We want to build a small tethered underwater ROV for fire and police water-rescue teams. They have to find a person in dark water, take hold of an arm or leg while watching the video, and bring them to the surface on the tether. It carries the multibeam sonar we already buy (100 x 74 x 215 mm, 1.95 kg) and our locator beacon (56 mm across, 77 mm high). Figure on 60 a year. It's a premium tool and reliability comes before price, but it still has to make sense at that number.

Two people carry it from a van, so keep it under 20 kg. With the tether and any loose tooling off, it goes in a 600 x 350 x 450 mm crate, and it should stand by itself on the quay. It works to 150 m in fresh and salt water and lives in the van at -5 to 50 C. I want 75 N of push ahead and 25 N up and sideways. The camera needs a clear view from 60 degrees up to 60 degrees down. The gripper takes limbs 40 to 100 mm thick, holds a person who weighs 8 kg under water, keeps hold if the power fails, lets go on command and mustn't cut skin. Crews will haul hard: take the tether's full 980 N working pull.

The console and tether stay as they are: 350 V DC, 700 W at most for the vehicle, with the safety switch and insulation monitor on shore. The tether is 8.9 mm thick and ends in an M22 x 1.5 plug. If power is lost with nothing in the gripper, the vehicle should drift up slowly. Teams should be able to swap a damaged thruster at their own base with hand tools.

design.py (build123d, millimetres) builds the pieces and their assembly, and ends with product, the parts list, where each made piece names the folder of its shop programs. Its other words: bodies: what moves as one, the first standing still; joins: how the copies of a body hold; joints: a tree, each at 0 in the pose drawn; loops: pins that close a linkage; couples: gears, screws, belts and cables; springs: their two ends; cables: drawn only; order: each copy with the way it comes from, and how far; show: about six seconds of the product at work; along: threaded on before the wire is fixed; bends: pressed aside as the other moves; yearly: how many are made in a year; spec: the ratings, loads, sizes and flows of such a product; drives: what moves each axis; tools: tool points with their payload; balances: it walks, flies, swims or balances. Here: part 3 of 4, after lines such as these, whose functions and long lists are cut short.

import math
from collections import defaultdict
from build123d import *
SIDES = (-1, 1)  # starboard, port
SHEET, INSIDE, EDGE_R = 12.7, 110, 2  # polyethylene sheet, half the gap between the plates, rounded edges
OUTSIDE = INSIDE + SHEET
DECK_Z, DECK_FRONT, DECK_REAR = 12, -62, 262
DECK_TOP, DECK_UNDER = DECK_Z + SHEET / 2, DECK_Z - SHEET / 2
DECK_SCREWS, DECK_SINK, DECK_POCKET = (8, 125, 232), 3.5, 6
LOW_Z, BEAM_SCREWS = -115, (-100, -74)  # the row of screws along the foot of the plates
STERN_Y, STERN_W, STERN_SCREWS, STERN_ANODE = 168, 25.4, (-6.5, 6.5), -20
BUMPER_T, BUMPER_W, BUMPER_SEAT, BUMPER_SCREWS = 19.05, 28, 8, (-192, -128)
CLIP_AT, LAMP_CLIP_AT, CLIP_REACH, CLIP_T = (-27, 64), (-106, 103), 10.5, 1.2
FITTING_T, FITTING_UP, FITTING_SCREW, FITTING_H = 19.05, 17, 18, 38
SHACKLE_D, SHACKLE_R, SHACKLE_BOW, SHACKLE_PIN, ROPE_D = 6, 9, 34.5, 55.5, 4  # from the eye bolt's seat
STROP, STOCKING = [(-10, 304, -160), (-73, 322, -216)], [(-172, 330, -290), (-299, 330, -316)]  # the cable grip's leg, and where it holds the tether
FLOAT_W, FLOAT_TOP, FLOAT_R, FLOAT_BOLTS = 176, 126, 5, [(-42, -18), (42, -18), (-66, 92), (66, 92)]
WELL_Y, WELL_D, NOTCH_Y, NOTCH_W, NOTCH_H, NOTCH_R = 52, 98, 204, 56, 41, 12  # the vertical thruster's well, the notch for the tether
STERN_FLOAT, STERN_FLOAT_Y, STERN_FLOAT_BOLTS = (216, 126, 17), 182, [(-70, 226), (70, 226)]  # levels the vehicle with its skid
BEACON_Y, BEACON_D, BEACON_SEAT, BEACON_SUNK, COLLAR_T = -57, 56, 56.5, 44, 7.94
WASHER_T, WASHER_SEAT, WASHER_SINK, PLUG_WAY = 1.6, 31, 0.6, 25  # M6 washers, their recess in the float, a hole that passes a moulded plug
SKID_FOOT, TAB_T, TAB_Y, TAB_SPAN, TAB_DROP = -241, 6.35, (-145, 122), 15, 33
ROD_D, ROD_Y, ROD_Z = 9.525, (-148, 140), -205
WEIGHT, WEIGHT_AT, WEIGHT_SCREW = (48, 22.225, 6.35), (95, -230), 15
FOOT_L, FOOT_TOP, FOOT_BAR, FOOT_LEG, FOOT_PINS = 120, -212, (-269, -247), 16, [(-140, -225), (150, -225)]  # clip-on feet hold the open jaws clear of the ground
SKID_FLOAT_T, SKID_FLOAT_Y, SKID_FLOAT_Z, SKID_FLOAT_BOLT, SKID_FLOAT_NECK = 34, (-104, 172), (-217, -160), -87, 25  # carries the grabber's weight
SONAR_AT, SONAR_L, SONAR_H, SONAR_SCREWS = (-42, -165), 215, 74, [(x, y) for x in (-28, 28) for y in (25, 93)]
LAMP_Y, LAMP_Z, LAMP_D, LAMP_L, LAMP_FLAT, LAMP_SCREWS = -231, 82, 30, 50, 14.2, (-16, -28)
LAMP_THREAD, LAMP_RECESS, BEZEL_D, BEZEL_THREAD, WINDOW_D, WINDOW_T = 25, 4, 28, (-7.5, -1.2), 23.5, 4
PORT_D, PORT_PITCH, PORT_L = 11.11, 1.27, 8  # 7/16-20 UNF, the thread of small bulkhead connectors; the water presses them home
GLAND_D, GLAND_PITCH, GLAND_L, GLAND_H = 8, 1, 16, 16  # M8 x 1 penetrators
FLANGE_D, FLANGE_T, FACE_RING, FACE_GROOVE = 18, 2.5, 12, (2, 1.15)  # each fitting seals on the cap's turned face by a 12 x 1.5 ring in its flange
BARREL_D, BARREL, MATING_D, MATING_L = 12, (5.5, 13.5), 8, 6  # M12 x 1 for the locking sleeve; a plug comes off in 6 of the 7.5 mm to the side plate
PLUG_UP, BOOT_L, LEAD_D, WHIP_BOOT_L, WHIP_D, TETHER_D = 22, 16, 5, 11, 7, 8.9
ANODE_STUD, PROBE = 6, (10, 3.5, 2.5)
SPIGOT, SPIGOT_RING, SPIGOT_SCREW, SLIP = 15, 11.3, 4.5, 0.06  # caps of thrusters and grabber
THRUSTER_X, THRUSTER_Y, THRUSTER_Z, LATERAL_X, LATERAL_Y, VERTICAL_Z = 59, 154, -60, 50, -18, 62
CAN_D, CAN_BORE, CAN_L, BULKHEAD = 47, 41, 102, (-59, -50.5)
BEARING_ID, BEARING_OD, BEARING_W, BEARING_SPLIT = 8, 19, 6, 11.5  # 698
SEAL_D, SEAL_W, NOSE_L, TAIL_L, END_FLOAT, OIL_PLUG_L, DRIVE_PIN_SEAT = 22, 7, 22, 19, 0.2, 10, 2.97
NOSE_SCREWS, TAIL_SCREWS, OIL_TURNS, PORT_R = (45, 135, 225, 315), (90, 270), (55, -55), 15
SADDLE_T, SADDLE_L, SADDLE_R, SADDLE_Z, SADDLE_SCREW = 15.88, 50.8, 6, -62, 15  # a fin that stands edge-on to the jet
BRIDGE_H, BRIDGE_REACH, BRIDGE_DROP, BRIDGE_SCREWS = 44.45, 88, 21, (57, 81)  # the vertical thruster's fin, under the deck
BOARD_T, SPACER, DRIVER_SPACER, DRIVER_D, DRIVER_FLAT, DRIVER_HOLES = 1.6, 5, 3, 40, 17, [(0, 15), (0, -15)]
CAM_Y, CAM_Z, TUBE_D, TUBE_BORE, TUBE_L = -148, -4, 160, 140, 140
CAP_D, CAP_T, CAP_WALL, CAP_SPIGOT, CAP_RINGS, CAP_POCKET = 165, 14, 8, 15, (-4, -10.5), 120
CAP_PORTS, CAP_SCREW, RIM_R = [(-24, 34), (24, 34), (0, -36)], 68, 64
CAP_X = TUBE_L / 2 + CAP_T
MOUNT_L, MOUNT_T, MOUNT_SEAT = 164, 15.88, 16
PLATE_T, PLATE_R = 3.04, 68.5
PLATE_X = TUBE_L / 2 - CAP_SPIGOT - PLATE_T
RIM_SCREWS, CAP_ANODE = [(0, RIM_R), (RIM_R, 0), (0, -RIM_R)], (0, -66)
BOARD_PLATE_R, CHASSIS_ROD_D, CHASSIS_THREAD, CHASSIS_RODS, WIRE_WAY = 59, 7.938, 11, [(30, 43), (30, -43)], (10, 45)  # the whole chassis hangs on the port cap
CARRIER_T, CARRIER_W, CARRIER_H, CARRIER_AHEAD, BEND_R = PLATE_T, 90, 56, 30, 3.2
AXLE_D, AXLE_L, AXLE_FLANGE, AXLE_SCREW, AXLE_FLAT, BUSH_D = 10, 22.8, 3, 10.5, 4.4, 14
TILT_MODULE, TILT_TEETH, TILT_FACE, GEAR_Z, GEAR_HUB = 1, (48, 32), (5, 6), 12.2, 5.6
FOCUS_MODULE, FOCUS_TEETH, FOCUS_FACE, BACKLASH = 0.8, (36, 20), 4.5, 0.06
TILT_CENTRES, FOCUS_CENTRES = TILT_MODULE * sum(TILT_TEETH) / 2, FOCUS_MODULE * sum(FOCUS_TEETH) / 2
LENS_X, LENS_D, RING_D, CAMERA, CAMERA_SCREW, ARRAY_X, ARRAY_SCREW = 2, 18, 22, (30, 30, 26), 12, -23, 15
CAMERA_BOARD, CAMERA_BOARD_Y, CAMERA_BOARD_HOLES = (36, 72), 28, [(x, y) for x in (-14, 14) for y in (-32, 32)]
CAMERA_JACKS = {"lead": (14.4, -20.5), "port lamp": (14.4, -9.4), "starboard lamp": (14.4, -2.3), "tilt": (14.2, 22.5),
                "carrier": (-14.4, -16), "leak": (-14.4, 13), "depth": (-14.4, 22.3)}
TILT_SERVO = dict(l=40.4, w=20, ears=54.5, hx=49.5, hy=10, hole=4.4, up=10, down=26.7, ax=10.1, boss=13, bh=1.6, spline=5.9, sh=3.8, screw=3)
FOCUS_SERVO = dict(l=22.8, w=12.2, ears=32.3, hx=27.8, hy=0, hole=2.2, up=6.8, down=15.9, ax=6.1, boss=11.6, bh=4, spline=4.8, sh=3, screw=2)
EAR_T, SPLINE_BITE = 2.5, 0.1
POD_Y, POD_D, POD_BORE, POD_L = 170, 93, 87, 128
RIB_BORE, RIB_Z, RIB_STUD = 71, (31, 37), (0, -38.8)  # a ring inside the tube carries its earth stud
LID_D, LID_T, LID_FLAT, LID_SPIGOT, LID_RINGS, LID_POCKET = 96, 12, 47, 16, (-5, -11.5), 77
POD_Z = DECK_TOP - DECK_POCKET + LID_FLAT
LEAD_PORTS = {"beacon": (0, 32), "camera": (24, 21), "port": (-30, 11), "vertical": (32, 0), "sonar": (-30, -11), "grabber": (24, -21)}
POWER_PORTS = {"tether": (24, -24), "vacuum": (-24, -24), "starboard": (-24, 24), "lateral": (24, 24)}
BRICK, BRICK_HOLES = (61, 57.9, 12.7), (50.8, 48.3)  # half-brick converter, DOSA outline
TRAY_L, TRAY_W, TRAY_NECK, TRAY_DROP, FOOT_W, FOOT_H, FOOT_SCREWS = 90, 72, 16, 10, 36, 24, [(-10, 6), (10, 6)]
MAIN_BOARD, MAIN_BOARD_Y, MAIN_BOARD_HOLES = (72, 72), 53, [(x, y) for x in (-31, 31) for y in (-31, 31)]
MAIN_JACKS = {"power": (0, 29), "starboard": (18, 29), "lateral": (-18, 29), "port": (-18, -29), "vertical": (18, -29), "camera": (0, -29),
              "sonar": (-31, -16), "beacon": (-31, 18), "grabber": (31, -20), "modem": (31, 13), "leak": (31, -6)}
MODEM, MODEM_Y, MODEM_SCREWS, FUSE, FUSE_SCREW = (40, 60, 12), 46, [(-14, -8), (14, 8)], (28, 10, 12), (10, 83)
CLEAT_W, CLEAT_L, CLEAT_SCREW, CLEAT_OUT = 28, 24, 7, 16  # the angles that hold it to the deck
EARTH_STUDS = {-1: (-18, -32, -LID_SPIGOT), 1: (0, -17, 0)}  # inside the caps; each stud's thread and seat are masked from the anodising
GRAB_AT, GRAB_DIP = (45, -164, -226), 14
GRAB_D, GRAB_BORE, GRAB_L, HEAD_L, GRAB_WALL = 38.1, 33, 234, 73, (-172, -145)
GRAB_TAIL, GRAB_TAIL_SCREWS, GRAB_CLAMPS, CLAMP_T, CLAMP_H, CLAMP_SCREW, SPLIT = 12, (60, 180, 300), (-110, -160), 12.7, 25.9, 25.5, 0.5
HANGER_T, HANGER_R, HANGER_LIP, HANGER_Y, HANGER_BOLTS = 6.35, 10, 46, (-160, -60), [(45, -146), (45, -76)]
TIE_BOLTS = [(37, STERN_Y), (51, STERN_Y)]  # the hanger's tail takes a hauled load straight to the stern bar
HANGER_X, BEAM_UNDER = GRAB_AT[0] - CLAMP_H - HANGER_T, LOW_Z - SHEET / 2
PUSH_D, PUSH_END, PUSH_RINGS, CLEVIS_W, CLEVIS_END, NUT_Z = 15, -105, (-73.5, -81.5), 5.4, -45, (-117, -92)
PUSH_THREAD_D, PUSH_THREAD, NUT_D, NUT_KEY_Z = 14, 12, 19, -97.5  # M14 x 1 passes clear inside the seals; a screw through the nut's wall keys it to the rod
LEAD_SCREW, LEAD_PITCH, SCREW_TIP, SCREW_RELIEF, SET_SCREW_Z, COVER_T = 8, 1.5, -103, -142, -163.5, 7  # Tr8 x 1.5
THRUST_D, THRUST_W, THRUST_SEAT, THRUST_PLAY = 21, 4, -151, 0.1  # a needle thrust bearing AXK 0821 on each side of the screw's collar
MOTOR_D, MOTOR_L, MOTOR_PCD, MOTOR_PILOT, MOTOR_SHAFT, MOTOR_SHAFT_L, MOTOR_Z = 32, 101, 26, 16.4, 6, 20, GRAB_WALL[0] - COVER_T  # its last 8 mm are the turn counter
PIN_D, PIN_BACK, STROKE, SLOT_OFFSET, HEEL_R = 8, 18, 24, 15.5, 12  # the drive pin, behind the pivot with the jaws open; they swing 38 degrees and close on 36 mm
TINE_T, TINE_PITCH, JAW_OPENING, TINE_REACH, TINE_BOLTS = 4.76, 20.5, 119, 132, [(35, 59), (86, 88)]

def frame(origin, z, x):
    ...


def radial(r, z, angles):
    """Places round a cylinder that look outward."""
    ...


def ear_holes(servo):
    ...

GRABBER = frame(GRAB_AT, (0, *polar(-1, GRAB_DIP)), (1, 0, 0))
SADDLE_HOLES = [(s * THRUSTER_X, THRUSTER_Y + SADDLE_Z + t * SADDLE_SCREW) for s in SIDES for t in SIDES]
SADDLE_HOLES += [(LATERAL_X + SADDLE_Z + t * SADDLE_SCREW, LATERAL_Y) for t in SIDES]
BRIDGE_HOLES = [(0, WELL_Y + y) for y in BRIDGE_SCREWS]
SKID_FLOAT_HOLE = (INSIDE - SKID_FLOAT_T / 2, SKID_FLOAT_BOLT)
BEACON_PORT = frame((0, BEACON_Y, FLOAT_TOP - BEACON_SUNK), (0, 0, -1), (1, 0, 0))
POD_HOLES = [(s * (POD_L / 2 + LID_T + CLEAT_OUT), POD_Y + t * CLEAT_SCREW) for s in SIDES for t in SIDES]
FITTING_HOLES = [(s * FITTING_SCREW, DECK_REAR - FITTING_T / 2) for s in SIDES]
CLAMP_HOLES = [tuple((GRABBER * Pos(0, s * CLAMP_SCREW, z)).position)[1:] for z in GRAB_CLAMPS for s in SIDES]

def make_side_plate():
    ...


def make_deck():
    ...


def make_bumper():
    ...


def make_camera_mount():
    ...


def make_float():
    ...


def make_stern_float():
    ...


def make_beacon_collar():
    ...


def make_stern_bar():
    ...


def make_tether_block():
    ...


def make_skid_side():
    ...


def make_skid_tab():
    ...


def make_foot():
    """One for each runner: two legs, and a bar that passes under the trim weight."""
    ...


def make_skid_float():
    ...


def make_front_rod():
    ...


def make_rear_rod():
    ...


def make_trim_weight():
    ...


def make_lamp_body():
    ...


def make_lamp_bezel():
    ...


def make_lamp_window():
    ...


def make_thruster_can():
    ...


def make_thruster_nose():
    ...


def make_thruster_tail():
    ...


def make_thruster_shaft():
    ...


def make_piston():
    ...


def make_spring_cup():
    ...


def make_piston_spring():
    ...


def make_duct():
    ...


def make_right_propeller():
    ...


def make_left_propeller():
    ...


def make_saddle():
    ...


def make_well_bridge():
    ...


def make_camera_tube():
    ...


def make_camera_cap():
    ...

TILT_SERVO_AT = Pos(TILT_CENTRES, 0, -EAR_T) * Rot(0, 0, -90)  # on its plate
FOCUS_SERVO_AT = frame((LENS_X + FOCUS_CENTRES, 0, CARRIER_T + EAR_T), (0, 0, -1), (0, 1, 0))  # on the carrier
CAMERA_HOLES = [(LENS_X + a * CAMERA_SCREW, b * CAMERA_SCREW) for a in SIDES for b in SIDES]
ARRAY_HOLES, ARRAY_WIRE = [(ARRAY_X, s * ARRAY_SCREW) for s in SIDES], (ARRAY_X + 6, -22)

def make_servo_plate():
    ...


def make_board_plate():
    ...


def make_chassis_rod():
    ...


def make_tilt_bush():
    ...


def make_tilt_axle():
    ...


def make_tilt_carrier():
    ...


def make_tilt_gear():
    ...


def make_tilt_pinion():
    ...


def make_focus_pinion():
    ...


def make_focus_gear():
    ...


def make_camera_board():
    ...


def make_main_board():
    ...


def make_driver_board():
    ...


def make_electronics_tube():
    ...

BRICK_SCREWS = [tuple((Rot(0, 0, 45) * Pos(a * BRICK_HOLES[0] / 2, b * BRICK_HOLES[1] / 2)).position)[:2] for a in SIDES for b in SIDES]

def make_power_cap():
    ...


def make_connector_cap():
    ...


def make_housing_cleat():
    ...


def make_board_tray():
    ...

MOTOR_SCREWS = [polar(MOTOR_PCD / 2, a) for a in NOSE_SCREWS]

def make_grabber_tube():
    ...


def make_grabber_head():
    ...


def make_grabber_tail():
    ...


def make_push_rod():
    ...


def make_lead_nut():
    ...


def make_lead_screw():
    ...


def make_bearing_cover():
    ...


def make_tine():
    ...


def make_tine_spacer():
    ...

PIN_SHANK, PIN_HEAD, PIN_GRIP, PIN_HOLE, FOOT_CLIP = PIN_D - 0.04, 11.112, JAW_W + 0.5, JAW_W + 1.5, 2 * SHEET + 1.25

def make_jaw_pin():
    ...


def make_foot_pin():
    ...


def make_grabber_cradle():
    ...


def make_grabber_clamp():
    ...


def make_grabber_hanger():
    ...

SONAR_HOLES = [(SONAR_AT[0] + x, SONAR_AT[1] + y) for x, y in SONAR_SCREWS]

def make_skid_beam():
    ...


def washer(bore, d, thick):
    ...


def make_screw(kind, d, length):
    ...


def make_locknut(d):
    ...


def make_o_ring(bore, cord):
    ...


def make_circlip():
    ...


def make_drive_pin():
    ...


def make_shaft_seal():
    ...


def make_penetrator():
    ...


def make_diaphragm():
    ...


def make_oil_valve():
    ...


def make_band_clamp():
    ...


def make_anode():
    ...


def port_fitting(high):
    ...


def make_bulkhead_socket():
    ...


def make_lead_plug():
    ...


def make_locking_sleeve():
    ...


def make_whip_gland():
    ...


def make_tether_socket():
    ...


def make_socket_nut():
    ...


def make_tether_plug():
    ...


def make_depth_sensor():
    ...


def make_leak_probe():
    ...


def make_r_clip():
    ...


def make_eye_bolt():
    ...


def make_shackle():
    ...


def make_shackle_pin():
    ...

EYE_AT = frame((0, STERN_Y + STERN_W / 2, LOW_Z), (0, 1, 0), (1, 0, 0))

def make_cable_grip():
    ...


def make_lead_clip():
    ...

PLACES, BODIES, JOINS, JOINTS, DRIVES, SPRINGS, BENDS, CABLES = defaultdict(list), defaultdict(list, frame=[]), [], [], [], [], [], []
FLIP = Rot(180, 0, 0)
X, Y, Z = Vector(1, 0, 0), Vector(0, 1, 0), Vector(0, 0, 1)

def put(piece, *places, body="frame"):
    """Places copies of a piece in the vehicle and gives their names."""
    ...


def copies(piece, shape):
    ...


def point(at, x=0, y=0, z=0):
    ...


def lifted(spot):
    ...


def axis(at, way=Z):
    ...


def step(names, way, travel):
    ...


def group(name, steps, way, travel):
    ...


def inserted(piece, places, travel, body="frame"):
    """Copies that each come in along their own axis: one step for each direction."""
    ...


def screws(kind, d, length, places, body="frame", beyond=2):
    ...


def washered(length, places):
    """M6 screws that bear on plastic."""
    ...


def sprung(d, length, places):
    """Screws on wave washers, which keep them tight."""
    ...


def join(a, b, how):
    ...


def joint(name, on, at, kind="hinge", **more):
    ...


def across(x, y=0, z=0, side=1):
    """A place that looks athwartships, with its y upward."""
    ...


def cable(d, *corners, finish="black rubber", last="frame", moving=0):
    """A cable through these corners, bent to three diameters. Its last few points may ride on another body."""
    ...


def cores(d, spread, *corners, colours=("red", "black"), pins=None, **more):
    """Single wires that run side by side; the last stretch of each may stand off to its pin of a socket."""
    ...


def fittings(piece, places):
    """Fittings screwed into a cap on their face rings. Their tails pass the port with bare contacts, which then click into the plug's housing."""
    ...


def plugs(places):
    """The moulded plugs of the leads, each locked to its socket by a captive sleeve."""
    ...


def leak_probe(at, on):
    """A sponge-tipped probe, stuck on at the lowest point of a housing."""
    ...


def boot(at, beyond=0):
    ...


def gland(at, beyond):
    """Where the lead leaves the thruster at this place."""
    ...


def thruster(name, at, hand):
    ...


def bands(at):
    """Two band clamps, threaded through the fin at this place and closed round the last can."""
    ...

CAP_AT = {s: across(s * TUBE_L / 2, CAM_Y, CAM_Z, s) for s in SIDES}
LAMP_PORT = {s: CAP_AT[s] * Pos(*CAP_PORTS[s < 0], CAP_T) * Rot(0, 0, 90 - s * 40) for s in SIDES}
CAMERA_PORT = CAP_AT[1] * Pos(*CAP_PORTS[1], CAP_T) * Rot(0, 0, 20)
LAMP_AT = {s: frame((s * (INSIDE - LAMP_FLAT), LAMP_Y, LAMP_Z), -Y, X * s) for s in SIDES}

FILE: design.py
def camera_housing():
    tilt = "camera tilt"
    port, starboard = across(PLATE_X, CAM_Y, CAM_Z), across(-PLATE_X - PLATE_T, CAM_Y, CAM_Z)
    carrier_at = frame((0, CAM_Y - CARRIER_AHEAD, CAM_Z), Y, -X)
    axle_at = {s: across(s * CARRIER_W / 2, CAM_Y, CAM_Z, s) for s in SIDES}
    board_at = starboard * Pos(CAMERA_BOARD_Y, 0, -SPACER) * FLIP
    camera_at = carrier_at * Pos(LENS_X, 0, CARRIER_T)
    servo_plate, board_plate = put("Servo plate", port), put("Board plate", starboard)
    bush = {s: put("Tilt bush", across(s * PLATE_X, CAM_Y, CAM_Z, s)) for s in SIDES}
    join(bush[1], servo_plate, "press")
    join(bush[-1], board_plate, "press")
    joint(tilt, "frame", across(0, CAM_Y, CAM_Z), range=[-90, 90])
    joint("focus", tilt, camera_at * FLIP, range=[-45, 45])

    def servo(name, sizes, at, on, teeth, ear_screw):
        """A servo screwed in its window; then its pinion, with a gap toward the gear."""
        spin, collar = f"{name.lower()} servo", sizes["up"] + sizes["bh"] + 0.5
        unit = put(f"{name} servo case", at, body=on) + put(f"{name} servo output", at, body=spin)
        gear = put(f"{name} pinion", at * Pos(0, 0, collar) * Rot(0, 0, 180 / teeth), body=spin)
        face = TILT_FACE[1] if name == "Tilt" else FOCUS_FACE
        join(gear, unit[1:], "press")
        joint(spin, on, at)
        ears = [at * Pos(x, y) * FLIP for x, y in ear_holes(sizes)]
        washers = inserted("Washer M3", ears, 5) if name == "Tilt" else []  # the play in its ears sets the mesh
        return ([step(unit, -axis(at), 20), *washers, *screws(*ear_screw, [p * Pos(0, 0, 0.5 * bool(washers)) for p in ears], on)],
                [step(gear, axis(at), 20), *screws("Cap", sizes["screw"], 6, [at * Pos(0, 0, collar + face)], spin)])

    tilt_servo, tilt_pinion = servo("Tilt", TILT_SERVO, port * TILT_SERVO_AT, "frame", TILT_TEETH[1], ("Button", 3, 6))
    focus_servo, focus_pinion = servo("Focus", FOCUS_SERVO, carrier_at * FOCUS_SERVO_AT, tilt, FOCUS_TEETH[1], ("Cap", 2, 6))
    ring, focus_gear = put("Focus ring", camera_at * Pos(0, 0, -24.9), body="focus"), put("Focus gear", camera_at * Pos(0, 0, -8.9) * FLIP, body="focus")
    join(focus_gear, ring, "glue")
    liners = [carrier_at * Pos(*ARRAY_WIRE, CARRIER_T), axle_at[-1] * Pos(0, 0, AXLE_L), axle_at[-1] * Pos(0, 0, -CARRIER_T) * FLIP]
    JOINS.extend([f"Wire bush-{k}", seat, "press"] for k, seat in enumerate(("Tilt carrier-1", "Tilt axle-1", "Tilt axle-1"), 1))
    carrier = [{"put": put("Tilt carrier", carrier_at, body=tilt)},
               *inserted("Tilt axle", axle_at.values(), 8, tilt), *inserted("Wire bush", liners, 6, tilt),
               *screws("Button", 3, 6, [axle_at[s] * Pos(0, t * AXLE_SCREW, AXLE_FLANGE) for s in SIDES for t in SIDES], tilt),
               step(put("Camera", camera_at, body=tilt) + ring, Y, 75),
               *screws("Cap", 2, 6, [carrier_at * Pos(x, y) * FLIP for x, y in CAMERA_HOLES], tilt),
               *focus_servo, step(focus_gear, -Y, 20), *focus_pinion,
               step(put("LED array", carrier_at * Pos(ARRAY_X, 0) * FLIP, body=tilt), -Y, 2),
               *screws("Button", 3, 6, [carrier_at * Pos(x, y, -2) * FLIP for x, y in ARRAY_HOLES], tilt)]

    wire = lambda colour, *corners, d=1, **more: cores(d, (Y + Z) * 1.3 * d, *[Vector(c) + (0, CAM_Y, CAM_Z) for c in corners], colours=(*colour.split(), "black"), **more)
    jack = lambda name, x=PLATE_X + PLATE_T + SPACER + BOARD_T: (-x, CAMERA_BOARD_Y + CAMERA_JACKS[name][0], -CAMERA_JACKS[name][1])
    pins, run = CAP_X - PORT_L, CAP_X - PORT_L - 5
    (way_y, way_z), probe_at = WIRE_WAY, port * Rot(0, 0, 10) * Pos(0, 2.3 - PLATE_R) * FLIP
    for name, colour, socket, y in (("lead", "red", CAP_PORTS[1], way_y + 2), ("port lamp", "white", CAP_PORTS[0], way_y - 2)):
        wire(colour, (pins, *socket), (run, *socket), (62, y, way_z + 3), (46, y, way_z + 3), (30, y + 16, way_z + 6),  # along the upper rod, behind the lens's sweep
             (-30, y + 16, way_z + 6), (-46, y, way_z + 3), (-run, y, way_z + 3), jack(name, run), jack(name))
    wire("orange red", (PLATE_X - EAR_T - TILT_SERVO["down"], TILT_CENTRES, -6), (0, TILT_CENTRES, -6), (-15, TILT_CENTRES + 4, -46), (-30, 30, -54), (-42, way_y + 2, -way_z - 3),
         (-run, way_y + 2, -way_z - 3), jack("tilt", run), jack("tilt"))
    probe = lambda off: point(probe_at, 0, 0, PROBE[2] + off) - (0, CAM_Y, CAM_Z)
    wire("yellow", probe(0), probe(8), (-22, way_y, -62), (-42, way_y - 3, -way_z - 3), (-run, way_y - 3, -way_z - 3), jack("leak", run), jack("leak"), d=0.8)
    for name, colour, socket, r in (("starboard lamp", "white", CAP_PORTS[0], 44), ("depth", "blue", CAP_PORTS[1], 34)):  # looped, to be plugged with the starboard cap 100 mm off
        wire(colour, (-pins, *socket), (-run - 1, *socket), (-run - 1, -r, 16), (-run - 1, -r, -r / 2), (-run - 1, -8, -r), jack(name, run + 1), jack(name))
    back, pad, led, low = CARRIER_T - CARRIER_AHEAD, -CARRIER_AHEAD - 2, -ARRAY_WIRE[0], ARRAY_WIRE[1]
    for colour, z, ends in (("white", 0.9, [(-26, 0, 0.9), (-18, 6, 0.9), (-LENS_X, 6, 0.9), (-LENS_X, back + CAMERA[2], 0.9)]),
                            ("orange", 0, [(-LENS_X - FOCUS_CENTRES, 0, 0), (-LENS_X - FOCUS_CENTRES, back + EAR_T + FOCUS_SERVO["down"], 0)]),
                            ("red", -0.9, [(-26, 0, -0.9), (-16, 3, -4), (led, 3, low), (led, pad - 5, low), (led, pad - 5, -11), (led, pad, -11)])):
        wire(colour, jack("carrier"), jack("carrier", run), (-run, 0, z), *ends, d=0.8, last=tilt, moving=2 * len(ends) - 1)  # they twist in the hollow axle

    return [{"put": put("Camera cap", CAP_AT[1])},
            *[step(put("O-ring 135x3", CAP_AT[1] * Pos(0, 0, z)), -X, 20) for z in CAP_RINGS],
            *fittings("Bulkhead socket", [LAMP_PORT[1], CAMERA_PORT]),
            *group("tilt chassis", [
                {"put": servo_plate}, step(bush[1], -X, 8), *tilt_servo,
                *group("carrier", carrier, -X, 30),
                step(put("Tilt gear", axle_at[1] * Pos(0, 0, GEAR_Z), body=tilt), X, 15),
                *screws("Set", 3, 5, [axle_at[1] * radial(AXLE_FLAT + 5, GEAR_Z + GEAR_HUB / 2, [90])[0]], tilt),
                *tilt_pinion,
                step(put("Chassis rod", *[starboard * Pos(y, z, PLATE_T) for y, z in CHASSIS_RODS]), -X, 10),
                *screws("Button", 4, 12, [port * Pos(y, z, PLATE_T) for y, z in CHASSIS_RODS]),
                *group("camera board", [
                    {"put": board_plate}, step(bush[-1], X, 8),
                    step(put("Spacer", *[board_at * Pos(x, y, -SPACER) for x, y in CAMERA_BOARD_HOLES]), -X, 8),
                    step(put("Camera board", board_at), -X, 8),
                    *screws("Button", 3, 10, [board_at * Pos(x, y, BOARD_T) for x, y in CAMERA_BOARD_HOLES])], -X, 20),
                *screws("Button", 4, 12, [starboard * Pos(y, z) * FLIP for y, z in CHASSIS_RODS]),
                leak_probe(probe_at, servo_plate)], -X, 25),
            *screws("Button", 3, 8, [port * Pos(y, z) * FLIP for y, z in RIM_SCREWS]),  # the chassis is plugged up and tried in the open
            step(put("Camera tube", across(-TUBE_L / 2, CAM_Y, CAM_Z)), -X, TUBE_L + 5),
            *group("starboard camera cap", [
                {"put": put("Camera cap", CAP_AT[-1])},
                *[step(put("O-ring 135x3", CAP_AT[-1] * Pos(0, 0, z)), X, 20) for z in CAP_RINGS],
                *fittings("Depth sensor", [CAP_AT[-1] * Pos(*CAP_PORTS[0], CAP_T)]), *fittings("Bulkhead socket", [LAMP_PORT[-1]])], -X, 25),
            # The housing is pumped down to 0.7 bar absolute and stays so: the air outside holds the caps on the tube, in the sun too
            *fittings("Vacuum plug", [CAP_AT[s] * Pos(*CAP_PORTS[2], CAP_T) for s in SIDES]),
            *inserted("Anode", [CAP_AT[s] * Pos(*CAP_ANODE, CAP_T) for s in SIDES], 8),
            *inserted("Camera mount", [frame((s * CAP_X, CAM_Y, CAM_Z), X * s, Y) for s in SIDES], 30),
            *screws("Cap", 5, 25, [CAP_AT[s] * Pos(t * CAP_SCREW, 0, CAP_T + MOUNT_SEAT) for s in SIDES for t in SIDES])]


LID_AT = {s: across(s * POD_L / 2, POD_Y, POD_Z, s) for s in SIDES}
PORT = {name: LID_AT[1] * Pos(x, y, LID_T) * Rot(0, 0, 180) for name, (x, y) in LEAD_PORTS.items()}
PORT |= {name: LID_AT[-1] * Pos(*POWER_PORTS[name], LID_T) * Rot(0, 0, turn) for name, turn in (("tether", 187), ("vacuum", 0), ("starboard", -25), ("lateral", -10))}


def electronics_housing():
    tube_at, brick_at = across(-POD_L / 2, POD_Y, POD_Z), LID_AT[-1] * Pos(0, 0, -LID_SPIGOT)
    tray_at = LID_AT[1] * frame((0, -TRAY_DROP, 0), Y, X)
    board_at, modem_at, fuse_at = tray_at * Pos(0, MAIN_BOARD_Y, CARRIER_T + SPACER), tray_at * Pos(0, MODEM_Y), tray_at * Pos(*FUSE_SCREW)
    probe_at = LID_AT[1] * Pos(0, -(POD_BORE + LID_POCKET) / 4, -LID_SPIGOT) * FLIP
    lug_at = {s: LID_AT[s] * Pos(EARTH_STUDS[s]) * Rot(0, 0, turn) * FLIP for s, turn in zip(SIDES, (126, -45))}
    lug_at["tube"] = tube_at * Pos(*RIB_STUD, RIB_Z[1]) * Rot(0, 0, 35)
    cleat_at = {s: frame((s * (POD_L / 2 + LID_T), POD_Y, DECK_TOP), Z, Y * -s) for s in SIDES}

    # Wires: places count inward from the connector cap, and aft and up from the axis
    inside = lambda depth, y, z: point(LID_AT[1], y, z, -depth)
    level = lambda spot, depth: Vector(POD_L / 2 - depth, spot.Y, spot.Z)
    pins = lambda name, y=0, z=0: point(PORT[name], 0, 0, -PORT_L) + (0, y, z)
    jack = lambda name, up=0: point(board_at, *MAIN_JACKS[name], BOARD_T + up)
    brick = lambda side, pin=0: point(brick_at * Rot(0, 0, 45), 10 * pin, side * BRICK_HOLES[1] / 2, -BRICK[2] - 4)
    fuse = lambda end, off=0: point(fuse_at, end * (FUSE[0] / 2 + off), 0, -6)
    lug = lambda name, off=0: point(lug_at[name], 14 + off, 0, 2.15)
    modem = lambda side, along, off=0: point(modem_at, side * (MODEM[0] / 2 + off), along, -6)
    for name in ("camera", "port", "vertical"):
        cores(1.5, Y, pins(name), level(pins(name), 4), jack(name, 24), jack(name))
    for name, corner, poles in (("beacon", (22, -30, 22), (3, 1)), ("sonar", (12, -30, 18), (-5, -3)), ("grabber", (12, 29, 20), (-1.5, 1.5))):
        cores(1.2, Y, pins(name), level(pins(name), 6), inside(*corner), jack(name, 22), jack(name), pins=[X * x for x in poles])
    cores(1.2, X, modem(1, 20), modem(1, 20, 18), point(board_at, 38, 13, 16), jack("modem", 14.4), jack("modem"))
    probe = point(probe_at, 0, 0, PROBE[2])
    cores(0.8, Y, probe, level(probe, 22), inside(22, 24, -32), inside(22, 38.5, -12), inside(47, 38.5, 14), jack("leak", 14), jack("leak"), colours=("yellow", "black"))

    # Every wire from the power cap to the tray is folded back here: it is plugged with the tray 100 mm out, clear of the tube
    fold = 30
    for name, s in (("starboard", 1), ("lateral", -1)):
        start = pins(name, -s * 0.6, -0.6)
        cores(1.5, Y, start, level(start, fold), inside(fold, s * 15, 31), jack(name, 31), jack(name))
    cores(2.4, Y, brick(1), level(brick(1), 89), inside(78, 7, 19), inside(fold, 7, 19), inside(fold, 0, 35), jack("power", 35), jack("power"))
    live, back, earth, pair = (pins("tether", *spot) for spot in ((-1.2, 2.4), (0.7, 1.6), (2.4, -1.2), (0, -0.4)))
    cable(1.8, live, level(live, fold), inside(fold, -34, -14), fuse(-1, 29), fuse(-1), finish="brown plastic")
    cable(1.8, fuse(1), fuse(1, 7), inside(70, 31, -21), inside(fold, 31, -21), inside(fold, 20, -27), inside(60, 18, -27), level(brick(-1, -1), 86), brick(-1, -1), finish="brown plastic")
    cable(1.8, back, level(back, 88), level(brick(-1, 1), 88) + (0, 0, -1.5), brick(-1, 1), finish="blue plastic")
    cores(1, Y, pair, level(pair, fold - 8), inside(fold - 8, -28, -16), modem(-1, 26, 8), modem(-1, 26), colours=("white", "orange"))
    green = {"finish": "green plastic"}
    cable(1.5, earth, level(earth, 92), inside(93, 0, -27), level(lug(-1, 5), 93), lug(-1, 5), lug(-1), **green)
    cable(1.5, lug(-1), lug(-1, 6.5), level(lug(-1, 6.5), 90), lug("tube", 5), lug("tube"), **green)
    cable(1.5, lug("tube"), lug("tube", 5), inside(76, 14, -33), inside(fold, 14, -33), inside(fold, 2, -35), inside(80, 2, -35), inside(80, -10, -33),
          inside(26, -10, -31), level(lug(1, 5), 14), lug(1, 5), lug(1), **green)

    stud = lambda name: [*inserted("Earth lug", [lug_at[name]], 20), *sprung(4, 8, [lug_at[name] * Pos(0, 0, 1.6)])]
    rings = lambda s: [step(put("O-ring 82x3", LID_AT[s] * Pos(0, 0, z)), X * -s, 20) for z in LID_RINGS]
    cap = put("Connector cap", LID_AT[1])
    return [{"put": put("Power cap", LID_AT[-1])}, *rings(-1),
            *fittings("Whip gland", [PORT["tether"]]), *fittings("Bulkhead socket", [PORT["starboard"], PORT["lateral"]]),
            *stud(-1), step(put("Converter", brick_at * Rot(0, 0, 45)), X, 10),
            *screws("Button", 3, 20, [brick_at * Pos(x, y, -BRICK[2]) * FLIP for x, y in BRICK_SCREWS]),
            step(put("Electronics tube", tube_at), X, 40), *stud("tube"),
            *group("connector cap", [
                {"put": cap}, *rings(1), *fittings("Bulkhead socket", [PORT[name] for name in LEAD_PORTS]), *stud(1), leak_probe(probe_at, cap),
                *group("tray", [{"put": put("Board tray", tray_at)}, step(put("Tether modem", modem_at), -Z, 5), step(put("Fuse holder", fuse_at), -Z, 5),
                                *screws("Button", 3, 6, [fuse_at * Pos(0, 0, CARRIER_T)]),
                                *screws("Button", 3, 8, [modem_at * Pos(x, y, CARRIER_T) for x, y in MODEM_SCREWS])], -X, 25),
                *screws("Button", 3, 8, [LID_AT[1] * Pos(x, y, -CARRIER_T) * FLIP for x, y in FOOT_SCREWS]),
                step(put("Spacer", *[board_at * Pos(x, y, -SPACER) for x, y in MAIN_BOARD_HOLES]), Z, 8),
                step(put("Main board", board_at), Z, 50),
                *screws("Button", 3, 10, [board_at * Pos(x, y, BOARD_T) for x, y in MAIN_BOARD_HOLES])], X, 100),
            *[step(put("Housing cleat", cleat_at[s]), X * s, 5) for s in SIDES],
            *screws("Button", 4, 8, [cleat_at[s] * frame((t * CLEAT_SCREW, CARRIER_T, CLEAT_OUT), Y, X) for s in SIDES for t in SIDES]),
            *fittings("Vacuum plug", [PORT["vacuum"]]), *inserted("Anode", [LID_AT[1] * Pos(0, 0, LID_T)], 8)]


def grabber():
    at, out, (back, front) = GRABBER, axis(GRABBER), GRAB_WALL
    along = lambda z: at * Pos(0, 0, z)
    tail_at = along(-HEAD_L - GRAB_L)
    tube, rod, nut = put("Grabber tube", at), put("Push rod", at, body="grip"), put("Lead nut", at, body="grip")
    screw = put("Lead screw", at, body="lead screw")
    motor = put("Gear motor", along(MOTOR_Z)) + put("Gear motor shaft", along(MOTOR_Z), body="lead screw")
    thrust = lambda seat: put("Thrust cage", seat) + put("Thrust washer", seat * Pos(0, 0, THRUST_W - 1), body="lead screw")
    joint("grip", "frame", at * FLIP, "slide", range=[0, STROKE])
    joint("lead screw", "frame", at)
    # Each motor wire lies in a loop, long enough to be joined while the tail cap is clear of the tube
    loop = [(1, 0, 0), (1, 0, 3.5), (1, 15, 3.5), (14, 7, 3.5), (14, -6, 3.5), (8, -13, 4.5), (2, -13, 4.5), (2, -6, 4.5), (9, 0, 4.5)]
    for s in SIDES:
        cable(1, *[point(tail_at, s * x, s * y, SPIGOT + z) for x, y, z in loop], point(at, 9 * s, 0, MOTOR_Z - MOTOR_L - 4), finish="red plastic")

    def jaw(name, side, count):
        """Its tines, with spacers between them, on two bolts."""
        body, flat = f"{name.lower()} jaw", at * frame((0, 0, 0), X * side, Z)
        joint(body, "frame", flat * FLIP)
        rows = [(k - (count - 1) / 2) * TINE_PITCH for k in range(count)]
        steps = [{"put": put(f"{name} tine", flat * Pos(0, 0, rows[0]), body=body)},
                 *screws("Cap", 4, 20 * count - 5, [flat * Pos(u, v, rows[0] - TINE_T / 2) * FLIP for u, v in TINE_BOLTS], body)]
        for z in rows[1:]:
            steps += inserted("Tine spacer", [flat * Pos(u, v, z - TINE_PITCH + TINE_T / 2) for u, v in TINE_BOLTS], 50, body)
            steps += inserted(f"{name} tine", [flat * Pos(0, 0, z)], 40, body)
        steps += inserted("Locknut M4", [flat * Pos(u, v, rows[-1] + TINE_T / 2) for u, v in TINE_BOLTS], 10, body)
        return group(body, steps, out, 65)

    def pin(z, body):
        place = at * frame((-PIN_GRIP / 2, 0, z), X, -Y)
        return [step(put("Jaw pin", place, body=body), -X, 55), step(put("R-clip", place * Pos(0, 0, PIN_HOLE), body=body), axis(at, Y), 25)]

    return [{"put": tube},
            *group("grabber drive", [{"put": motor}, step(put("Bearing cover", along(MOTOR_Z)), out, 25), step(thrust(along(back)), out, 20), step(screw, out, 15),
                                     *screws("Set", 4, 6, [at * radial(MOTOR_SHAFT / 2 + 5.5, SET_SCREW_Z, [0])[0]], "lead screw"),
                                     step(thrust(along(THRUST_SEAT) * FLIP), out, 55)], -out, 210),
            *screws("Cap", 3, 40, [at * Pos(x, y, front) for x, y in MOTOR_SCREWS]),
            *group("grabber head", [{"put": put("Grabber head", at)}, step(put("O-ring 30x2", along(-HEAD_L - SPIGOT_RING)), -out, 10),
                                    *[step(put("O-ring 15x2", along(z)), -out, 22) for z in PUSH_RINGS], step(rod, out, 120), step(nut, -out, 20),
                                    *screws("Button", 3, 4, [at * radial(NUT_D / 2, NUT_KEY_Z, [0])[0]], "grip")], out, 50),
            *screws("Button", 3, 8, [at * p for p in radial(GRAB_D / 2, -HEAD_L - SPIGOT_SCREW, NOSE_SCREWS)]),
            *group("grabber tail", [{"put": put("Grabber tail", tail_at)}, step(put("O-ring 30x2", tail_at * Pos(0, 0, SPIGOT_RING)), out, 10),
                                    step(put("Penetrator", tail_at * Pos(0, 0, -GRAB_TAIL) * FLIP), -out, 20)], -out, 20),
            *screws("Button", 3, 8, [tail_at * p for p in radial(GRAB_D / 2, SPIGOT_SCREW, GRAB_TAIL_SCREWS)]),
            *jaw("Upper", -1, 2), *jaw("Lower", 1, 3), *pin(0, "frame"), *pin(-PIN_BACK, "grip")]


def skid_beam():
    halves = {s: [GRABBER * Pos(0, 0, z) * Rot(0, 0, -90 * s) for z in GRAB_CLAMPS] for s in SIDES}
    cradles, clamps = put("Grabber cradle", *halves[-1]), put("Grabber clamp", *halves[1])
    JOINS.extend([name, "Grabber tube-1", "clamp"] for name in clamps)
    top, under = BEAM_UNDER + SHEET, Pos(*SKID_FLOAT_HOLE, BEAM_UNDER - SKID_FLOAT_NECK) * FLIP
    return [{"put": put("Skid beam", Pos(0, 0, BEAM_UNDER))},
            step(put("Grabber hanger", across(HANGER_X)), -Z, 10),
            *washered(30, [Pos(x, y, top) for x, y in HANGER_BOLTS]),
            *inserted("Locknut M6", [Pos(x, y, BEAM_UNDER - HANGER_T) * FLIP for x, y in HANGER_BOLTS], 10),
            step(put("Front rod", across(-INSIDE, ROD_Y[0], ROD_Z)), -X, 10),
            *screws("Button", 5, 16, [across(HANGER_X + HANGER_T, ROD_Y[0], ROD_Z)]),
            step(cradles, X, 45), *screws("Button", 5, 16, [across(HANGER_X, y, z, -1) for y, z in CLAMP_HOLES]),
            *group("grabber", grabber(), X, 70),
            step(clamps, X, 40), *screws("Button", 5, 35, [across(GRAB_AT[0] + CLAMP_H, y, z) for y, z in CLAMP_HOLES]),
            step(put("Sonar", Pos(*SONAR_AT, BEAM_UNDER)), -X, 130),
            *washered(25, [Pos(x, y, top) for x, y in SONAR_HOLES]),
            step(put("Skid float", across(INSIDE - SKID_FLOAT_T)), X, 40),
            *inserted("Washer M6", [Pos(*SKID_FLOAT_HOLE, top)], 5), *screws("Cap", 6, 50, [Pos(*SKID_FLOAT_HOLE, top + WASHER_T)]),
            *inserted("Float washer", [under], 12), *inserted("Locknut M6", [under * Pos(0, 0, WASHER_T)], 12),
            step(put("Rear rod", across(-INSIDE, ROD_Y[1], ROD_Z)), -X, 40)]


def lamp(side, name):
    at, seats = LAMP_AT[side], outside(side, [(LAMP_Y - z, LAMP_Z) for z in LAMP_SCREWS])
    body, led = put("Lamp body", at), put("Lamp LED", at * Pos(0, 0, -LAMP_RECESS))
    join(led, body, "glue")
    steps = [{"put": body}, step(put("Penetrator", at * Pos(0, 0, -LAMP_L) * FLIP), Y, 20), step(led, -Y, 8),
             step(put("O-ring 19x1.5", at * Pos(0, 0, -0.575)), -Y, 5), step(put("Lamp window", at), -Y, 5), step(put("Lamp bezel", at), -Y, 15)]
    return [*group(f"{name} lamp", steps, Z, 70), *inserted("Washer M4", seats, 5), *screws("Button", 4, 20, [p * Pos(0, 0, 0.8) for p in seats])]


CLIPS = {-1: across(-INSIDE, *CLIP_AT) * Pos(-CLIP_REACH, 0), 1: across(INSIDE, *CLIP_AT, -1) * Rot(0, 0, 90) * Pos(-CLIP_REACH, 0)}
LAMP_CLIPS = {s: across(s * INSIDE, *LAMP_CLIP_AT, -s) * Rot(0, 0, 90) * Pos(-CLIP_REACH, 0) for s in SIDES}


def outside(side, spots):
    return [across(side * OUTSIDE, y, z, side) for y, z in spots]


def side_plate(side, name):
    """A plate with its lead clips and skid tabs, screwed to the deck."""
    clips = [CLIPS[side], LAMP_CLIPS[side]]
    steps = [{"put": put("Side plate", across(min(side * INSIDE, side * OUTSIDE)))},
             *screws("Button", 4, 20, outside(side, [CLIP_AT, LAMP_CLIP_AT])),
             *inserted("Lead clip", clips, 10), *inserted("Locknut M4", [clip * Pos(CLIP_REACH, 0, 2 * CLIP_T) for clip in clips], 8),
             step(put("Skid tab", *[across(side * INSIDE, y, LOW_Z, -side) for y in TAB_Y]), X * -side, 10),
             *sprung(6, 20, outside(side, [(y + s * TAB_SPAN, LOW_Z) for y in TAB_Y for s in SIDES]))]
    return [*group(f"{name} plate", steps, X * side, 40), *screws("Button", 5, 30, outside(side, [(y, DECK_Z) for y in DECK_SCREWS]))]

def skid_side(side, name):
    """A runner with its trim weight and its foot, which draws off the pins once their clips are pulled."""
    pins = [across(side * INSIDE, y, z, side) for y, z in FOOT_PINS]
    seats = [across(side * INSIDE, WEIGHT_AT[0] + s * WEIGHT_SCREW, WEIGHT_AT[1], -side) for s in SIDES]
    steps = [{"put": put("Skid side", across(min(side * INSIDE, side * OUTSIDE)))},
             *inserted("Trim weight", outside(side, [WEIGHT_AT]), 10),
             *inserted("Washer M5", seats, 5), *screws("Button", 5, 20, [p * Pos(0, 0, 1) for p in seats]),
             step(put("Foot pin", *pins), X * -side, 35),
             step(put("Foot", across(min(side * OUTSIDE, side * (OUTSIDE + SHEET)))), X * side, 25),
             step(put("R-clip", *[pin * Pos(0, 0, FOOT_CLIP) for pin in pins]), Y * -side, 25)]
    return [*group(f"{name} skid", steps, X * side, 20), *sprung(6, 20, outside(side, [(y, LOW_Z - TAB_DROP) for y in TAB_Y]))]


THRUSTERS = {"vertical": frame((0, WELL_Y, VERTICAL_Z), Z, Y), "lateral": frame((LATERAL_X, LATERAL_Y, THRUSTER_Z), X, -Y),
             "port": frame((THRUSTER_X, THRUSTER_Y, THRUSTER_Z), Y, Z), "starboard": frame((-THRUSTER_X, THRUSTER_Y, THRUSTER_Z), Y, Z)}
SADDLES = {name: frame(point(at, 0, 0, SADDLE_Z), axis(at), Z) for name, at in THRUSTERS.items() if name != "vertical"}
BRIDGE_AT, FITTING_AT = frame((0, WELL_Y, DECK_UNDER - BRIDGE_DROP), Z, Y), frame((0, DECK_REAR - FITTING_T, DECK_TOP), Y, -X)
TETHER_AT = FITTING_AT * Pos(0, FITTING_UP, FITTING_T)


def tether():
    """The grip takes the tether's pull to the eye bolt, and leaves a slack bight to the plug."""
    shackle, grip = put("Shackle", EYE_AT), put("Cable grip", Pos())
    pin = put("Shackle pin", EYE_AT * radial(SHACKLE_R + SHACKLE_D / 2, SHACKLE_PIN, [270])[0])
    join(shackle, ["Eye bolt-1"], "linked")
    join(grip, pin, "tie")  # the cord's eye lies round the pin
    return [{"put": shackle, "turn": {"at": lifted(point(EYE_AT, 0, 0, SHACKLE_BOW)), "axis": [1, 0, 0], "angle": 90}, "path": [[0, -3.5, 0], [0, 0, -40]]},
            step(grip, Y, 20), step(pin, Z, 26),
            step(put("Tether plug", TETHER_AT) + put("Tether sleeve", TETHER_AT), Y, 20)]


ORDER = [
    {"put": put("Deck", Pos(0, 0, DECK_UNDER))},
    *group("vertical thruster", [*thruster("vertical", THRUSTERS["vertical"], "Right"), step(put("Well bridge", BRIDGE_AT), Y, 30), bands(BRIDGE_AT)], -Z, 120),
    *screws("Button", 5, 25, [Pos(x, y, DECK_TOP - DECK_SINK) for x, y in BRIDGE_HOLES], beyond=100),
    step(put("Saddle", *SADDLES.values()), -Z, 20),
    *screws("Button", 5, 25, [Pos(x, y, DECK_TOP - DECK_SINK) for x, y in SADDLE_HOLES]),
    *group("electronics housing", electronics_housing(), Z, 20),
    *inserted("Washer M5", [Pos(x, y, DECK_TOP + CARRIER_T) for x, y in POD_HOLES], 3),
    *[{"put": put("Button screw M5x16", *[Pos(x, y, DECK_TOP + CARRIER_T + 1) for x, y in POD_HOLES if x * s > 0]), "path": [[0, 0, 38], [40 * s, 0, 0]]} for s in SIDES],
    *group("tether fitting", [{"put": put("Tether block", FITTING_AT)}, step(put("Tether socket", TETHER_AT), -Y, 40), step(put("Socket nut", TETHER_AT), Y, 20)], Z, 10),
    *screws("Button", 5, 25, [Pos(x, y, DECK_UNDER) * FLIP for x, y in FITTING_HOLES]),
    step(put("Stern float", Pos(0, 0, DECK_UNDER)), -Z, 70),
    step(put("Large washer M5", *[Pos(x, y, DECK_UNDER - STERN_FLOAT[2]) * FLIP for x, y in STERN_FLOAT_BOLTS]), -Z, 5),
    *screws("Button", 5, 30, [Pos(x, y, DECK_UNDER - STERN_FLOAT[2] - 1) * FLIP for x, y in STERN_FLOAT_BOLTS]),
    *[s for name, hand in (("port", "Left"), ("starboard", "Right"), ("lateral", "Right"))
      for s in (*group(f"{name} thruster", thruster(name, THRUSTERS[name], hand), -Z, 100), bands(SADDLES[name]))],
    *plugs([at for name, at in PORT.items() if name not in ("tether", "vacuum")]),  # they are reached from above with the float off
    step(put("Float", Pos(0, 0, 0)), Z, 110),
    # The beacon's lead is drawn up through the float to be plugged, and its slack goes back into the gap by the plate
    *group("beacon", [{"put": put("Beacon", Pos(0, BEACON_Y, FLOAT_TOP))}, *fittings("Bulkhead socket", [BEACON_PORT]), *plugs([BEACON_PORT])], Z, 75),
    step(put("Beacon collar", Pos(0, 0, FLOAT_TOP)), Z, 40),
    step(put("Washer M6", *[Pos(x, y, FLOAT_TOP + COLLAR_T) for x, y in FLOAT_BOLTS[:2]]), Z, 5),
    *screws("Cap", 6, 130, [Pos(x, y, FLOAT_TOP + COLLAR_T + WASHER_T) for x, y in FLOAT_BOLTS[:2]]),
    step(put("Float washer", *[Pos(x, y, FLOAT_TOP - WASHER_SINK) for x, y in FLOAT_BOLTS[2:]]), Z, 5),
    *screws("Cap", 6, 120, [Pos(x, y, FLOAT_TOP - WASHER_SINK + WASHER_T) for x, y in FLOAT_BOLTS[2:]]),
    *side_plate(-1, "starboard"), *side_plate(1, "port"),
    *group("camera housing", camera_housing(), -Y, 210),
    *plugs([*LAMP_PORT.values(), CAMERA_PORT]),
    *lamp(-1, "starboard"), *lamp(1, "port"),
    *[step(put("Bumper", frame((s * OUTSIDE, 0, CAM_Z), Z * s, X * s)), X * s, 10) for s in SIDES],
    *screws("Cap", 6, 35, [across(s * (OUTSIDE + BUMPER_SEAT), y, CAM_Z, s) for s in SIDES for y in BUMPER_SCREWS]),
    *group("stern bar", [{"put": put("Stern bar", Pos(0, STERN_Y, LOW_Z))}, step(put("Eye bolt", EYE_AT), Y, 16),
                         *inserted("Anode", [Pos(STERN_ANODE, STERN_Y, BEAM_UNDER) * FLIP], 8)], -Z, 25),
    *screws("Button", 5, 25, [p for s in SIDES for p in outside(s, [(STERN_Y + y, LOW_Z) for y in STERN_SCREWS])]),
    *group("tools", skid_beam(), -Z, 60),
    *screws("Button", 5, 30, [p for s in SIDES for p in outside(s, [(y, LOW_Z) for y in BEAM_SCREWS])]),
    *sprung(6, 16, [Pos(x, y, BEAM_UNDER - HANGER_T) * FLIP for x, y in TIE_BOLTS]),
    *skid_side(-1, "starboard"), *skid_side(1, "port"),
    *screws("Button", 5, 25, outside(-1, [(y, ROD_Z) for y in ROD_Y]) + outside(1, [(ROD_Y[1], ROD_Z)])),
    *tether()]

# Leads run in the gaps between float and plates, under the hand holds, and down through the deck
RUN, FITTING_Z = POD_L / 2 + LID_T + PLUG_UP, DECK_TOP + FITTING_UP
row = lambda name, y: (boot(PORT[name]).X, y, boot(PORT[name]).Z)
clip = lambda side, along: point(CLIPS[side], 0, along, LEAD_D / 2 + CLIP_T)
driver = lambda name: point(THRUSTERS[name], PORT_R, 0, SPIGOT - CAN_L - 2)
grabber_end = lambda beyond: point(GRABBER, 0, 0, -HEAD_L - GRAB_L - GRAB_TAIL - GLAND_H - beyond)
sonar_end = lambda beyond: (SONAR_AT[0], SONAR_AT[1] + SONAR_L + 16 + beyond, BEAM_UNDER - SONAR_H / 2)
for side, name, start in ((-1, "starboard", [boot(PORT["starboard"], 50), (-RUN, 30, 55)]), (1, "port", [row("port", 30)])):
    cable(LEAD_D, boot(PORT[name]), *start, (side * RUN, 30, -10), (side * THRUSTER_X, 1, -10), gland(THRUSTERS[name], 16), driver(name))
    held = point(LAMP_CLIPS[side], 0, 0, LEAD_D / 2 + CLIP_T)
    cable(4.5, point(LAMP_AT[side], 0, 0, -LAMP_RECESS), point(LAMP_AT[side], 0, 0, -LAMP_L - GLAND_H - 10), held - Y * 14, held + Y * 24, held + Y * 24 - Z * 34,
          boot(LAMP_PORT[side], 22), boot(LAMP_PORT[side]))
cable(LEAD_D, boot(PORT["vertical"]), row("vertical", 78), (RUN, 78, -99), gland(THRUSTERS["vertical"], 24), driver("vertical"))
cable(LEAD_D, boot(PORT["lateral"]), boot(PORT["lateral"], 60), clip(-1, 30), clip(-1, -16), (-RUN, -33, 22), gland(THRUSTERS["lateral"], 16), driver("lateral"))
cable(LEAD_D, boot(PORT["camera"]), row("camera", 24), clip(1, 18), clip(1, -18), boot(CAMERA_PORT, 30), boot(CAMERA_PORT))
cable(LEAD_D, boot(PORT["beacon"]), row("beacon", 146), (RUN - 6.5, 126, 90), (RUN - 6.5, 96, 62), (RUN - 6.5, 70, 26), (RUN - 6.5, 40, 26), (RUN - 6.5, 16, 72), (RUN - 6.5, -16, 28),
      boot(BEACON_PORT, RUN - BOOT_L), boot(BEACON_PORT))
cable(LEAD_D, boot(PORT["sonar"]), row("sonar", 88), (RUN, 88, -128), (10, 100, -128), sonar_end(31), sonar_end(0))
cable(LEAD_D, boot(PORT["grabber"]), row("grabber", 100), (RUN, 100, -143), (84, grabber_end(17).Y, -143), grabber_end(17), grabber_end(-GLAND_H - GRAB_TAIL - SPIGOT))
cable(WHIP_D, boot(PORT["tether"], WHIP_BOOT_L - BOOT_L), (-RUN, 214, 27), (0, 214, FITTING_Z), point(TETHER_AT, 0, 0, -FITTING_T - 7))
cable(TETHER_D, point(TETHER_AT, 0, 0, 46), (0, 345, FITTING_Z), (-10, 350, -170), (-73, 330, -236), *[Vector(STOCKING[0]) + (Vector(STOCKING[1]) - STOCKING[0]) * k for k in (-0.15, 1.1)])

if __name__ == "__main__":
    tine = make_tine()
    assembly = Compound(children=[
        *copies("Side plate", make_side_plate()),  # Side plate
        *copies("Deck", make_deck()),  # Deck
        *copies("Bumper", make_bumper()),  # Bumper
        *copies("Beacon collar", make_beacon_collar()),  # Beacon collar
        *copies("Skid side", make_skid_side()),  # Skid side
        *copies("Skid beam", make_skid_beam()),  # Skid beam
        *copies("Foot", make_foot()),  # Foot
        *copies("Camera mount", make_camera_mount()),  # Camera mount
        *copies("Tether block", make_tether_block()),  # Tether block
        *copies("Thruster tail", make_thruster_tail()),  # Thruster tail
        *copies("Piston", make_piston()),  # Piston
        *copies("Saddle", make_saddle()),  # Saddle
        *copies("Spring cup", make_spring_cup()),  # Spring cup
        *copies("Chassis rod", make_chassis_rod()),  # Chassis rod
        *copies("Skid float", make_skid_float()),  # Skid float
        *copies("Well bridge", make_well_bridge()),  # Well bridge
        *copies("Tilt bush", make_tilt_bush()),  # Tilt bush
        *copies("Tilt pinion", make_tilt_pinion()),  # Tilt pinion
        *copies("Focus pinion", make_focus_pinion()),  # Focus pinion
        *copies("Stern bar", make_stern_bar()),  # Stern bar
        *copies("Skid tab", make_skid_tab()),  # Skid tab
        *copies("Front rod", make_front_rod()),  # Front rod
        *copies("Rear rod", make_rear_rod()),  # Rear rod
        *copies("Lamp body", make_lamp_body()),  # Lamp body
        *copies("Lamp bezel", make_lamp_bezel()),  # Lamp bezel
        *copies("Thruster can", make_thruster_can()),  # Thruster can
        *copies("Thruster nose", make_thruster_nose()),  # Thruster nose
        *copies("Camera cap", make_camera_cap()),  # Camera cap
        *copies("Servo plate", make_servo_plate()),  # Servo plate
        *copies("Board plate", make_board_plate()),  # Board plate
        *copies("Tilt axle", make_tilt_axle()),  # Tilt axle
        *copies("Tilt gear", make_tilt_gear()),  # Tilt gear
        *copies("Focus gear", make_focus_gear()),  # Focus gear
        *copies("Electronics tube", make_electronics_tube()),  # Electronics tube
        *copies("Power cap", make_power_cap()),  # Power cap
        *copies("Connector cap", make_connector_cap()),  # Connector cap
        *copies("Grabber tube", make_grabber_tube()),  # Grabber tube
        *copies("Grabber head", make_grabber_head()),  # Grabber head
        *copies("Grabber tail", make_grabber_tail()),  # Grabber tail
        *copies("Bearing cover", make_bearing_cover()),  # Bearing cover
        *copies("Grabber cradle", make_grabber_cradle()),  # Grabber cradle
        *copies("Grabber clamp", make_grabber_clamp()),  # Grabber clamp
        *copies("Upper tine", tine),  # Upper tine
        *copies("Tine spacer", make_tine_spacer()),  # Tine spacer
        *copies("Lower tine", tine),  # Lower tine
        *copies("Tilt carrier", make_tilt_carrier()),  # Tilt carrier
        *copies("Board tray", make_board_tray()),  # Board tray
        *copies("Housing cleat", make_housing_cleat()),  # Housing cleat
        *copies("Grabber hanger", make_grabber_hanger()),  # Grabber hanger
        *copies("Trim weight", make_trim_weight()),  # Trim weight
        *copies("Thruster shaft", make_thruster_shaft()),  # Thruster shaft
        *copies("Push rod", make_push_rod()),  # Push rod
        *copies("Lead screw", make_lead_screw()),  # Lead screw
        *copies("Jaw pin", make_jaw_pin()),  # Jaw pin
        *copies("Foot pin", make_foot_pin()),  # Foot pin
        *copies("Piston spring", make_piston_spring()),  # Piston spring
        *copies("Lead nut", make_lead_nut()),  # Lead nut
        *copies("Camera tube", make_camera_tube()),  # Camera tube
        *copies("Lamp window", make_lamp_window()),  # Lamp window
        *copies("Float", make_float()),  # Float
        *copies("Stern float", make_stern_float()),  # Stern float
        *copies("Duct", make_duct()),  # Duct
        *copies("Right propeller", make_right_propeller()),  # Right propeller
        *copies("Left propeller", make_left_propeller()),  # Left propeller
        *copies("Driver board", make_driver_board()),  # Driver board
        *copies("Camera board", make_camera_board()),  # Camera board
        *copies("Main board", make_main_board()),  # Main board
        *copies("Button screw M3x12", make_screw("Button", 3, 12)),  # Button screw M3x12
        *copies("Button screw M3x10", make_screw("Button", 3, 10)),  # Button screw M3x10
        *copies("Button screw M5x35", make_screw("Button", 5, 35)),  # Button screw M5x35
        *copies("Button screw M5x25", make_screw("Button", 5, 25)),  # Button screw M5x25
        *copies("Button screw M4x8", make_screw("Button", 4, 8)),  # Button screw M4x8
        *copies("Button screw M3x6", make_screw("Button", 3, 6)),  # Button screw M3x6
        *copies("Button screw M3x8", make_screw("Button", 3, 8)),  # Button screw M3x8
        *copies("Button screw M3x20", make_screw("Button", 3, 20)),  # Button screw M3x20
        *copies("Button screw M5x16", make_screw("Button", 5, 16)),  # Button screw M5x16
        *copies("Button screw M5x30", make_screw("Button", 5, 30)),  # Button screw M5x30
        *copies("Button screw M4x12", make_screw("Button", 4, 12)),  # Button screw M4x12
        *copies("Cap screw M6x130", make_screw("Cap", 6, 130)),  # Cap screw M6x130
        *copies("Cap screw M6x120", make_screw("Cap", 6, 120)),  # Cap screw M6x120
        *copies("Button screw M4x20", make_screw("Button", 4, 20)),  # Button screw M4x20
        *copies("Button screw M6x20", make_screw("Button", 6, 20)),  # Button screw M6x20
        *copies("Cap screw M3x6", make_screw("Cap", 3, 6)),  # Cap screw M3x6
        *copies("Cap screw M2x6", make_screw("Cap", 2, 6)),  # Cap screw M2x6
        *copies("Set screw M3x5", make_screw("Set", 3, 5)),  # Set screw M3x5
        *copies("Cap screw M5x25", make_screw("Cap", 5, 25)),  # Cap screw M5x25
        *copies("Cap screw M6x50", make_screw("Cap", 6, 50)),  # Cap screw M6x50
        *copies("Cap screw M6x35", make_screw("Cap", 6, 35)),  # Cap screw M6x35
        *copies("Button screw M6x30", make_screw("Button", 6, 30)),  # Button screw M6x30
        *copies("Set screw M4x6", make_screw("Set", 4, 6)),  # Set screw M4x6
        *copies("Cap screw M3x40", make_screw("Cap", 3, 40)),  # Cap screw M3x40
        *copies("Button screw M3x4", make_screw("Button", 3, 4)),  # Button screw M3x4
        *copies("Cap screw M4x35", make_screw("Cap", 4, 35)),  # Cap screw M4x35
        *copies("Cap screw M4x55", make_screw("Cap", 4, 55)),  # Cap screw M4x55
        *copies("Button screw M6x25", make_screw("Button", 6, 25)),  # Button screw M6x25
        *copies("Button screw M6x16", make_screw("Button", 6, 16)),  # Button screw M6x16
        *copies("Button screw M5x20", make_screw("Button", 5, 20)),  # Button screw M5x20
        *copies("O-ring 38x2", make_o_ring(38, 2)),  # O-ring 38x2
        *copies("O-ring 12x1.5", make_o_ring(FACE_RING, 1.5)),  # O-ring 12x1.5
        *copies("O-ring 82x3", make_o_ring(82, 3)),  # O-ring 82x3
        *copies("O-ring 135x3", make_o_ring(135, 3)),  # O-ring 135x3
        *copies("O-ring 19x1.5", make_o_ring(19, 1.5)),  # O-ring 19x1.5
        *copies("O-ring 30x2", make_o_ring(30, 2)),  # O-ring 30x2
        *copies("O-ring 15x2", make_o_ring(PUSH_D, 2)),  # O-ring 15x2
        *copies("Locknut M4", make_locknut(4)),  # Locknut M4
        *copies("Locknut M5", make_locknut(5)),  # Locknut M5
        *copies("Locknut M6", make_locknut(6)),  # Locknut M6
        *copies("Washer M3", washer(3.2, 7, 0.5)),  # Washer M3
        *copies("Washer M4", washer(4.3, 9, 0.8)),  # Washer M4
        *copies("Washer M5", washer(5.3, 10, 1)),  # Washer M5
        *copies("Washer M6", washer(6.4, 12, 1.6)),  # Washer M6
        *copies("Wave washer M4", washer(4.3, 9, 0.5)),  # Wave washer M4
        *copies("Wave washer M6", washer(6.4, 12, 0.5)),  # Wave washer M6
        *copies("Drive pin", make_drive_pin()),  # Drive pin
        *copies("R-clip", make_r_clip()),  # R-clip
        *copies("Diaphragm", make_diaphragm()),  # Diaphragm
        *copies("Oil valve", make_oil_valve()),  # Oil valve
        *copies("Band clamp", make_band_clamp()),  # Band clamp
        *copies("Anode", make_anode()),  # Anode
        *copies("Leak probe", make_leak_probe()),  # Leak probe
        *copies("Shackle", make_shackle()),  # Shackle
        *copies("Shackle pin", make_shackle_pin()),  # Shackle pin
        *copies("Cable grip", make_cable_grip()),  # Cable grip
        *copies("Large washer M5", washer(5.3, 15, 1)),  # Large washer M5
        *copies("Float washer", washer(6.4, 30, 1.6)),  # Float washer
        *copies("Bore circlip", make_circlip()),  # Bore circlip
        *copies("Thrust cage", washer(LEAD_SCREW + 0.1, THRUST_D, THRUST_W - 1)),  # Thrust cage
        *copies("Thrust washer", washer(LEAD_SCREW + 0.05, THRUST_D, 1)),  # Thrust washer
        *copies("Short spacer", washer(3.2, 6, DRIVER_SPACER)),  # Short spacer
        *copies("Eye bolt", make_eye_bolt()),  # Eye bolt
        *copies("Oil plug", make_screw("Button", 5, OIL_PLUG_L)),  # Oil plug
        *copies("Vacuum plug", port_fitting(BARREL[0])),  # Vacuum plug
        *copies("Depth sensor", make_depth_sensor()),  # Depth sensor
        *copies("Spacer", washer(3.2, 6, SPACER)),  # Spacer
        *copies("Lead clip", make_lead_clip()),  # Lead clip
        *copies("Bearing outer ring", washer(BEARING_SPLIT + 0.2, BEARING_OD, BEARING_W)),  # Bearing outer ring
        *copies("Bearing inner ring", washer(BEARING_ID, BEARING_SPLIT, BEARING_W)),  # Bearing inner ring
        *copies("Shaft seal", make_shaft_seal()),  # Shaft seal
        *copies("Penetrator", make_penetrator()),  # Penetrator
        *copies("Bulkhead socket", make_bulkhead_socket()),  # Bulkhead socket
        *copies("Lead plug", make_lead_plug()),  # Lead plug
        *copies("Locking sleeve", make_locking_sleeve()),  # Locking sleeve
        *copies("Whip gland", make_whip_gland()),  # Whip gland
        *copies("Tether socket", make_tether_socket()),  # Tether socket
        *copies("Socket nut", make_socket_nut()),  # Socket nut
        *copies("Tether plug", make_tether_plug()),  # Tether plug
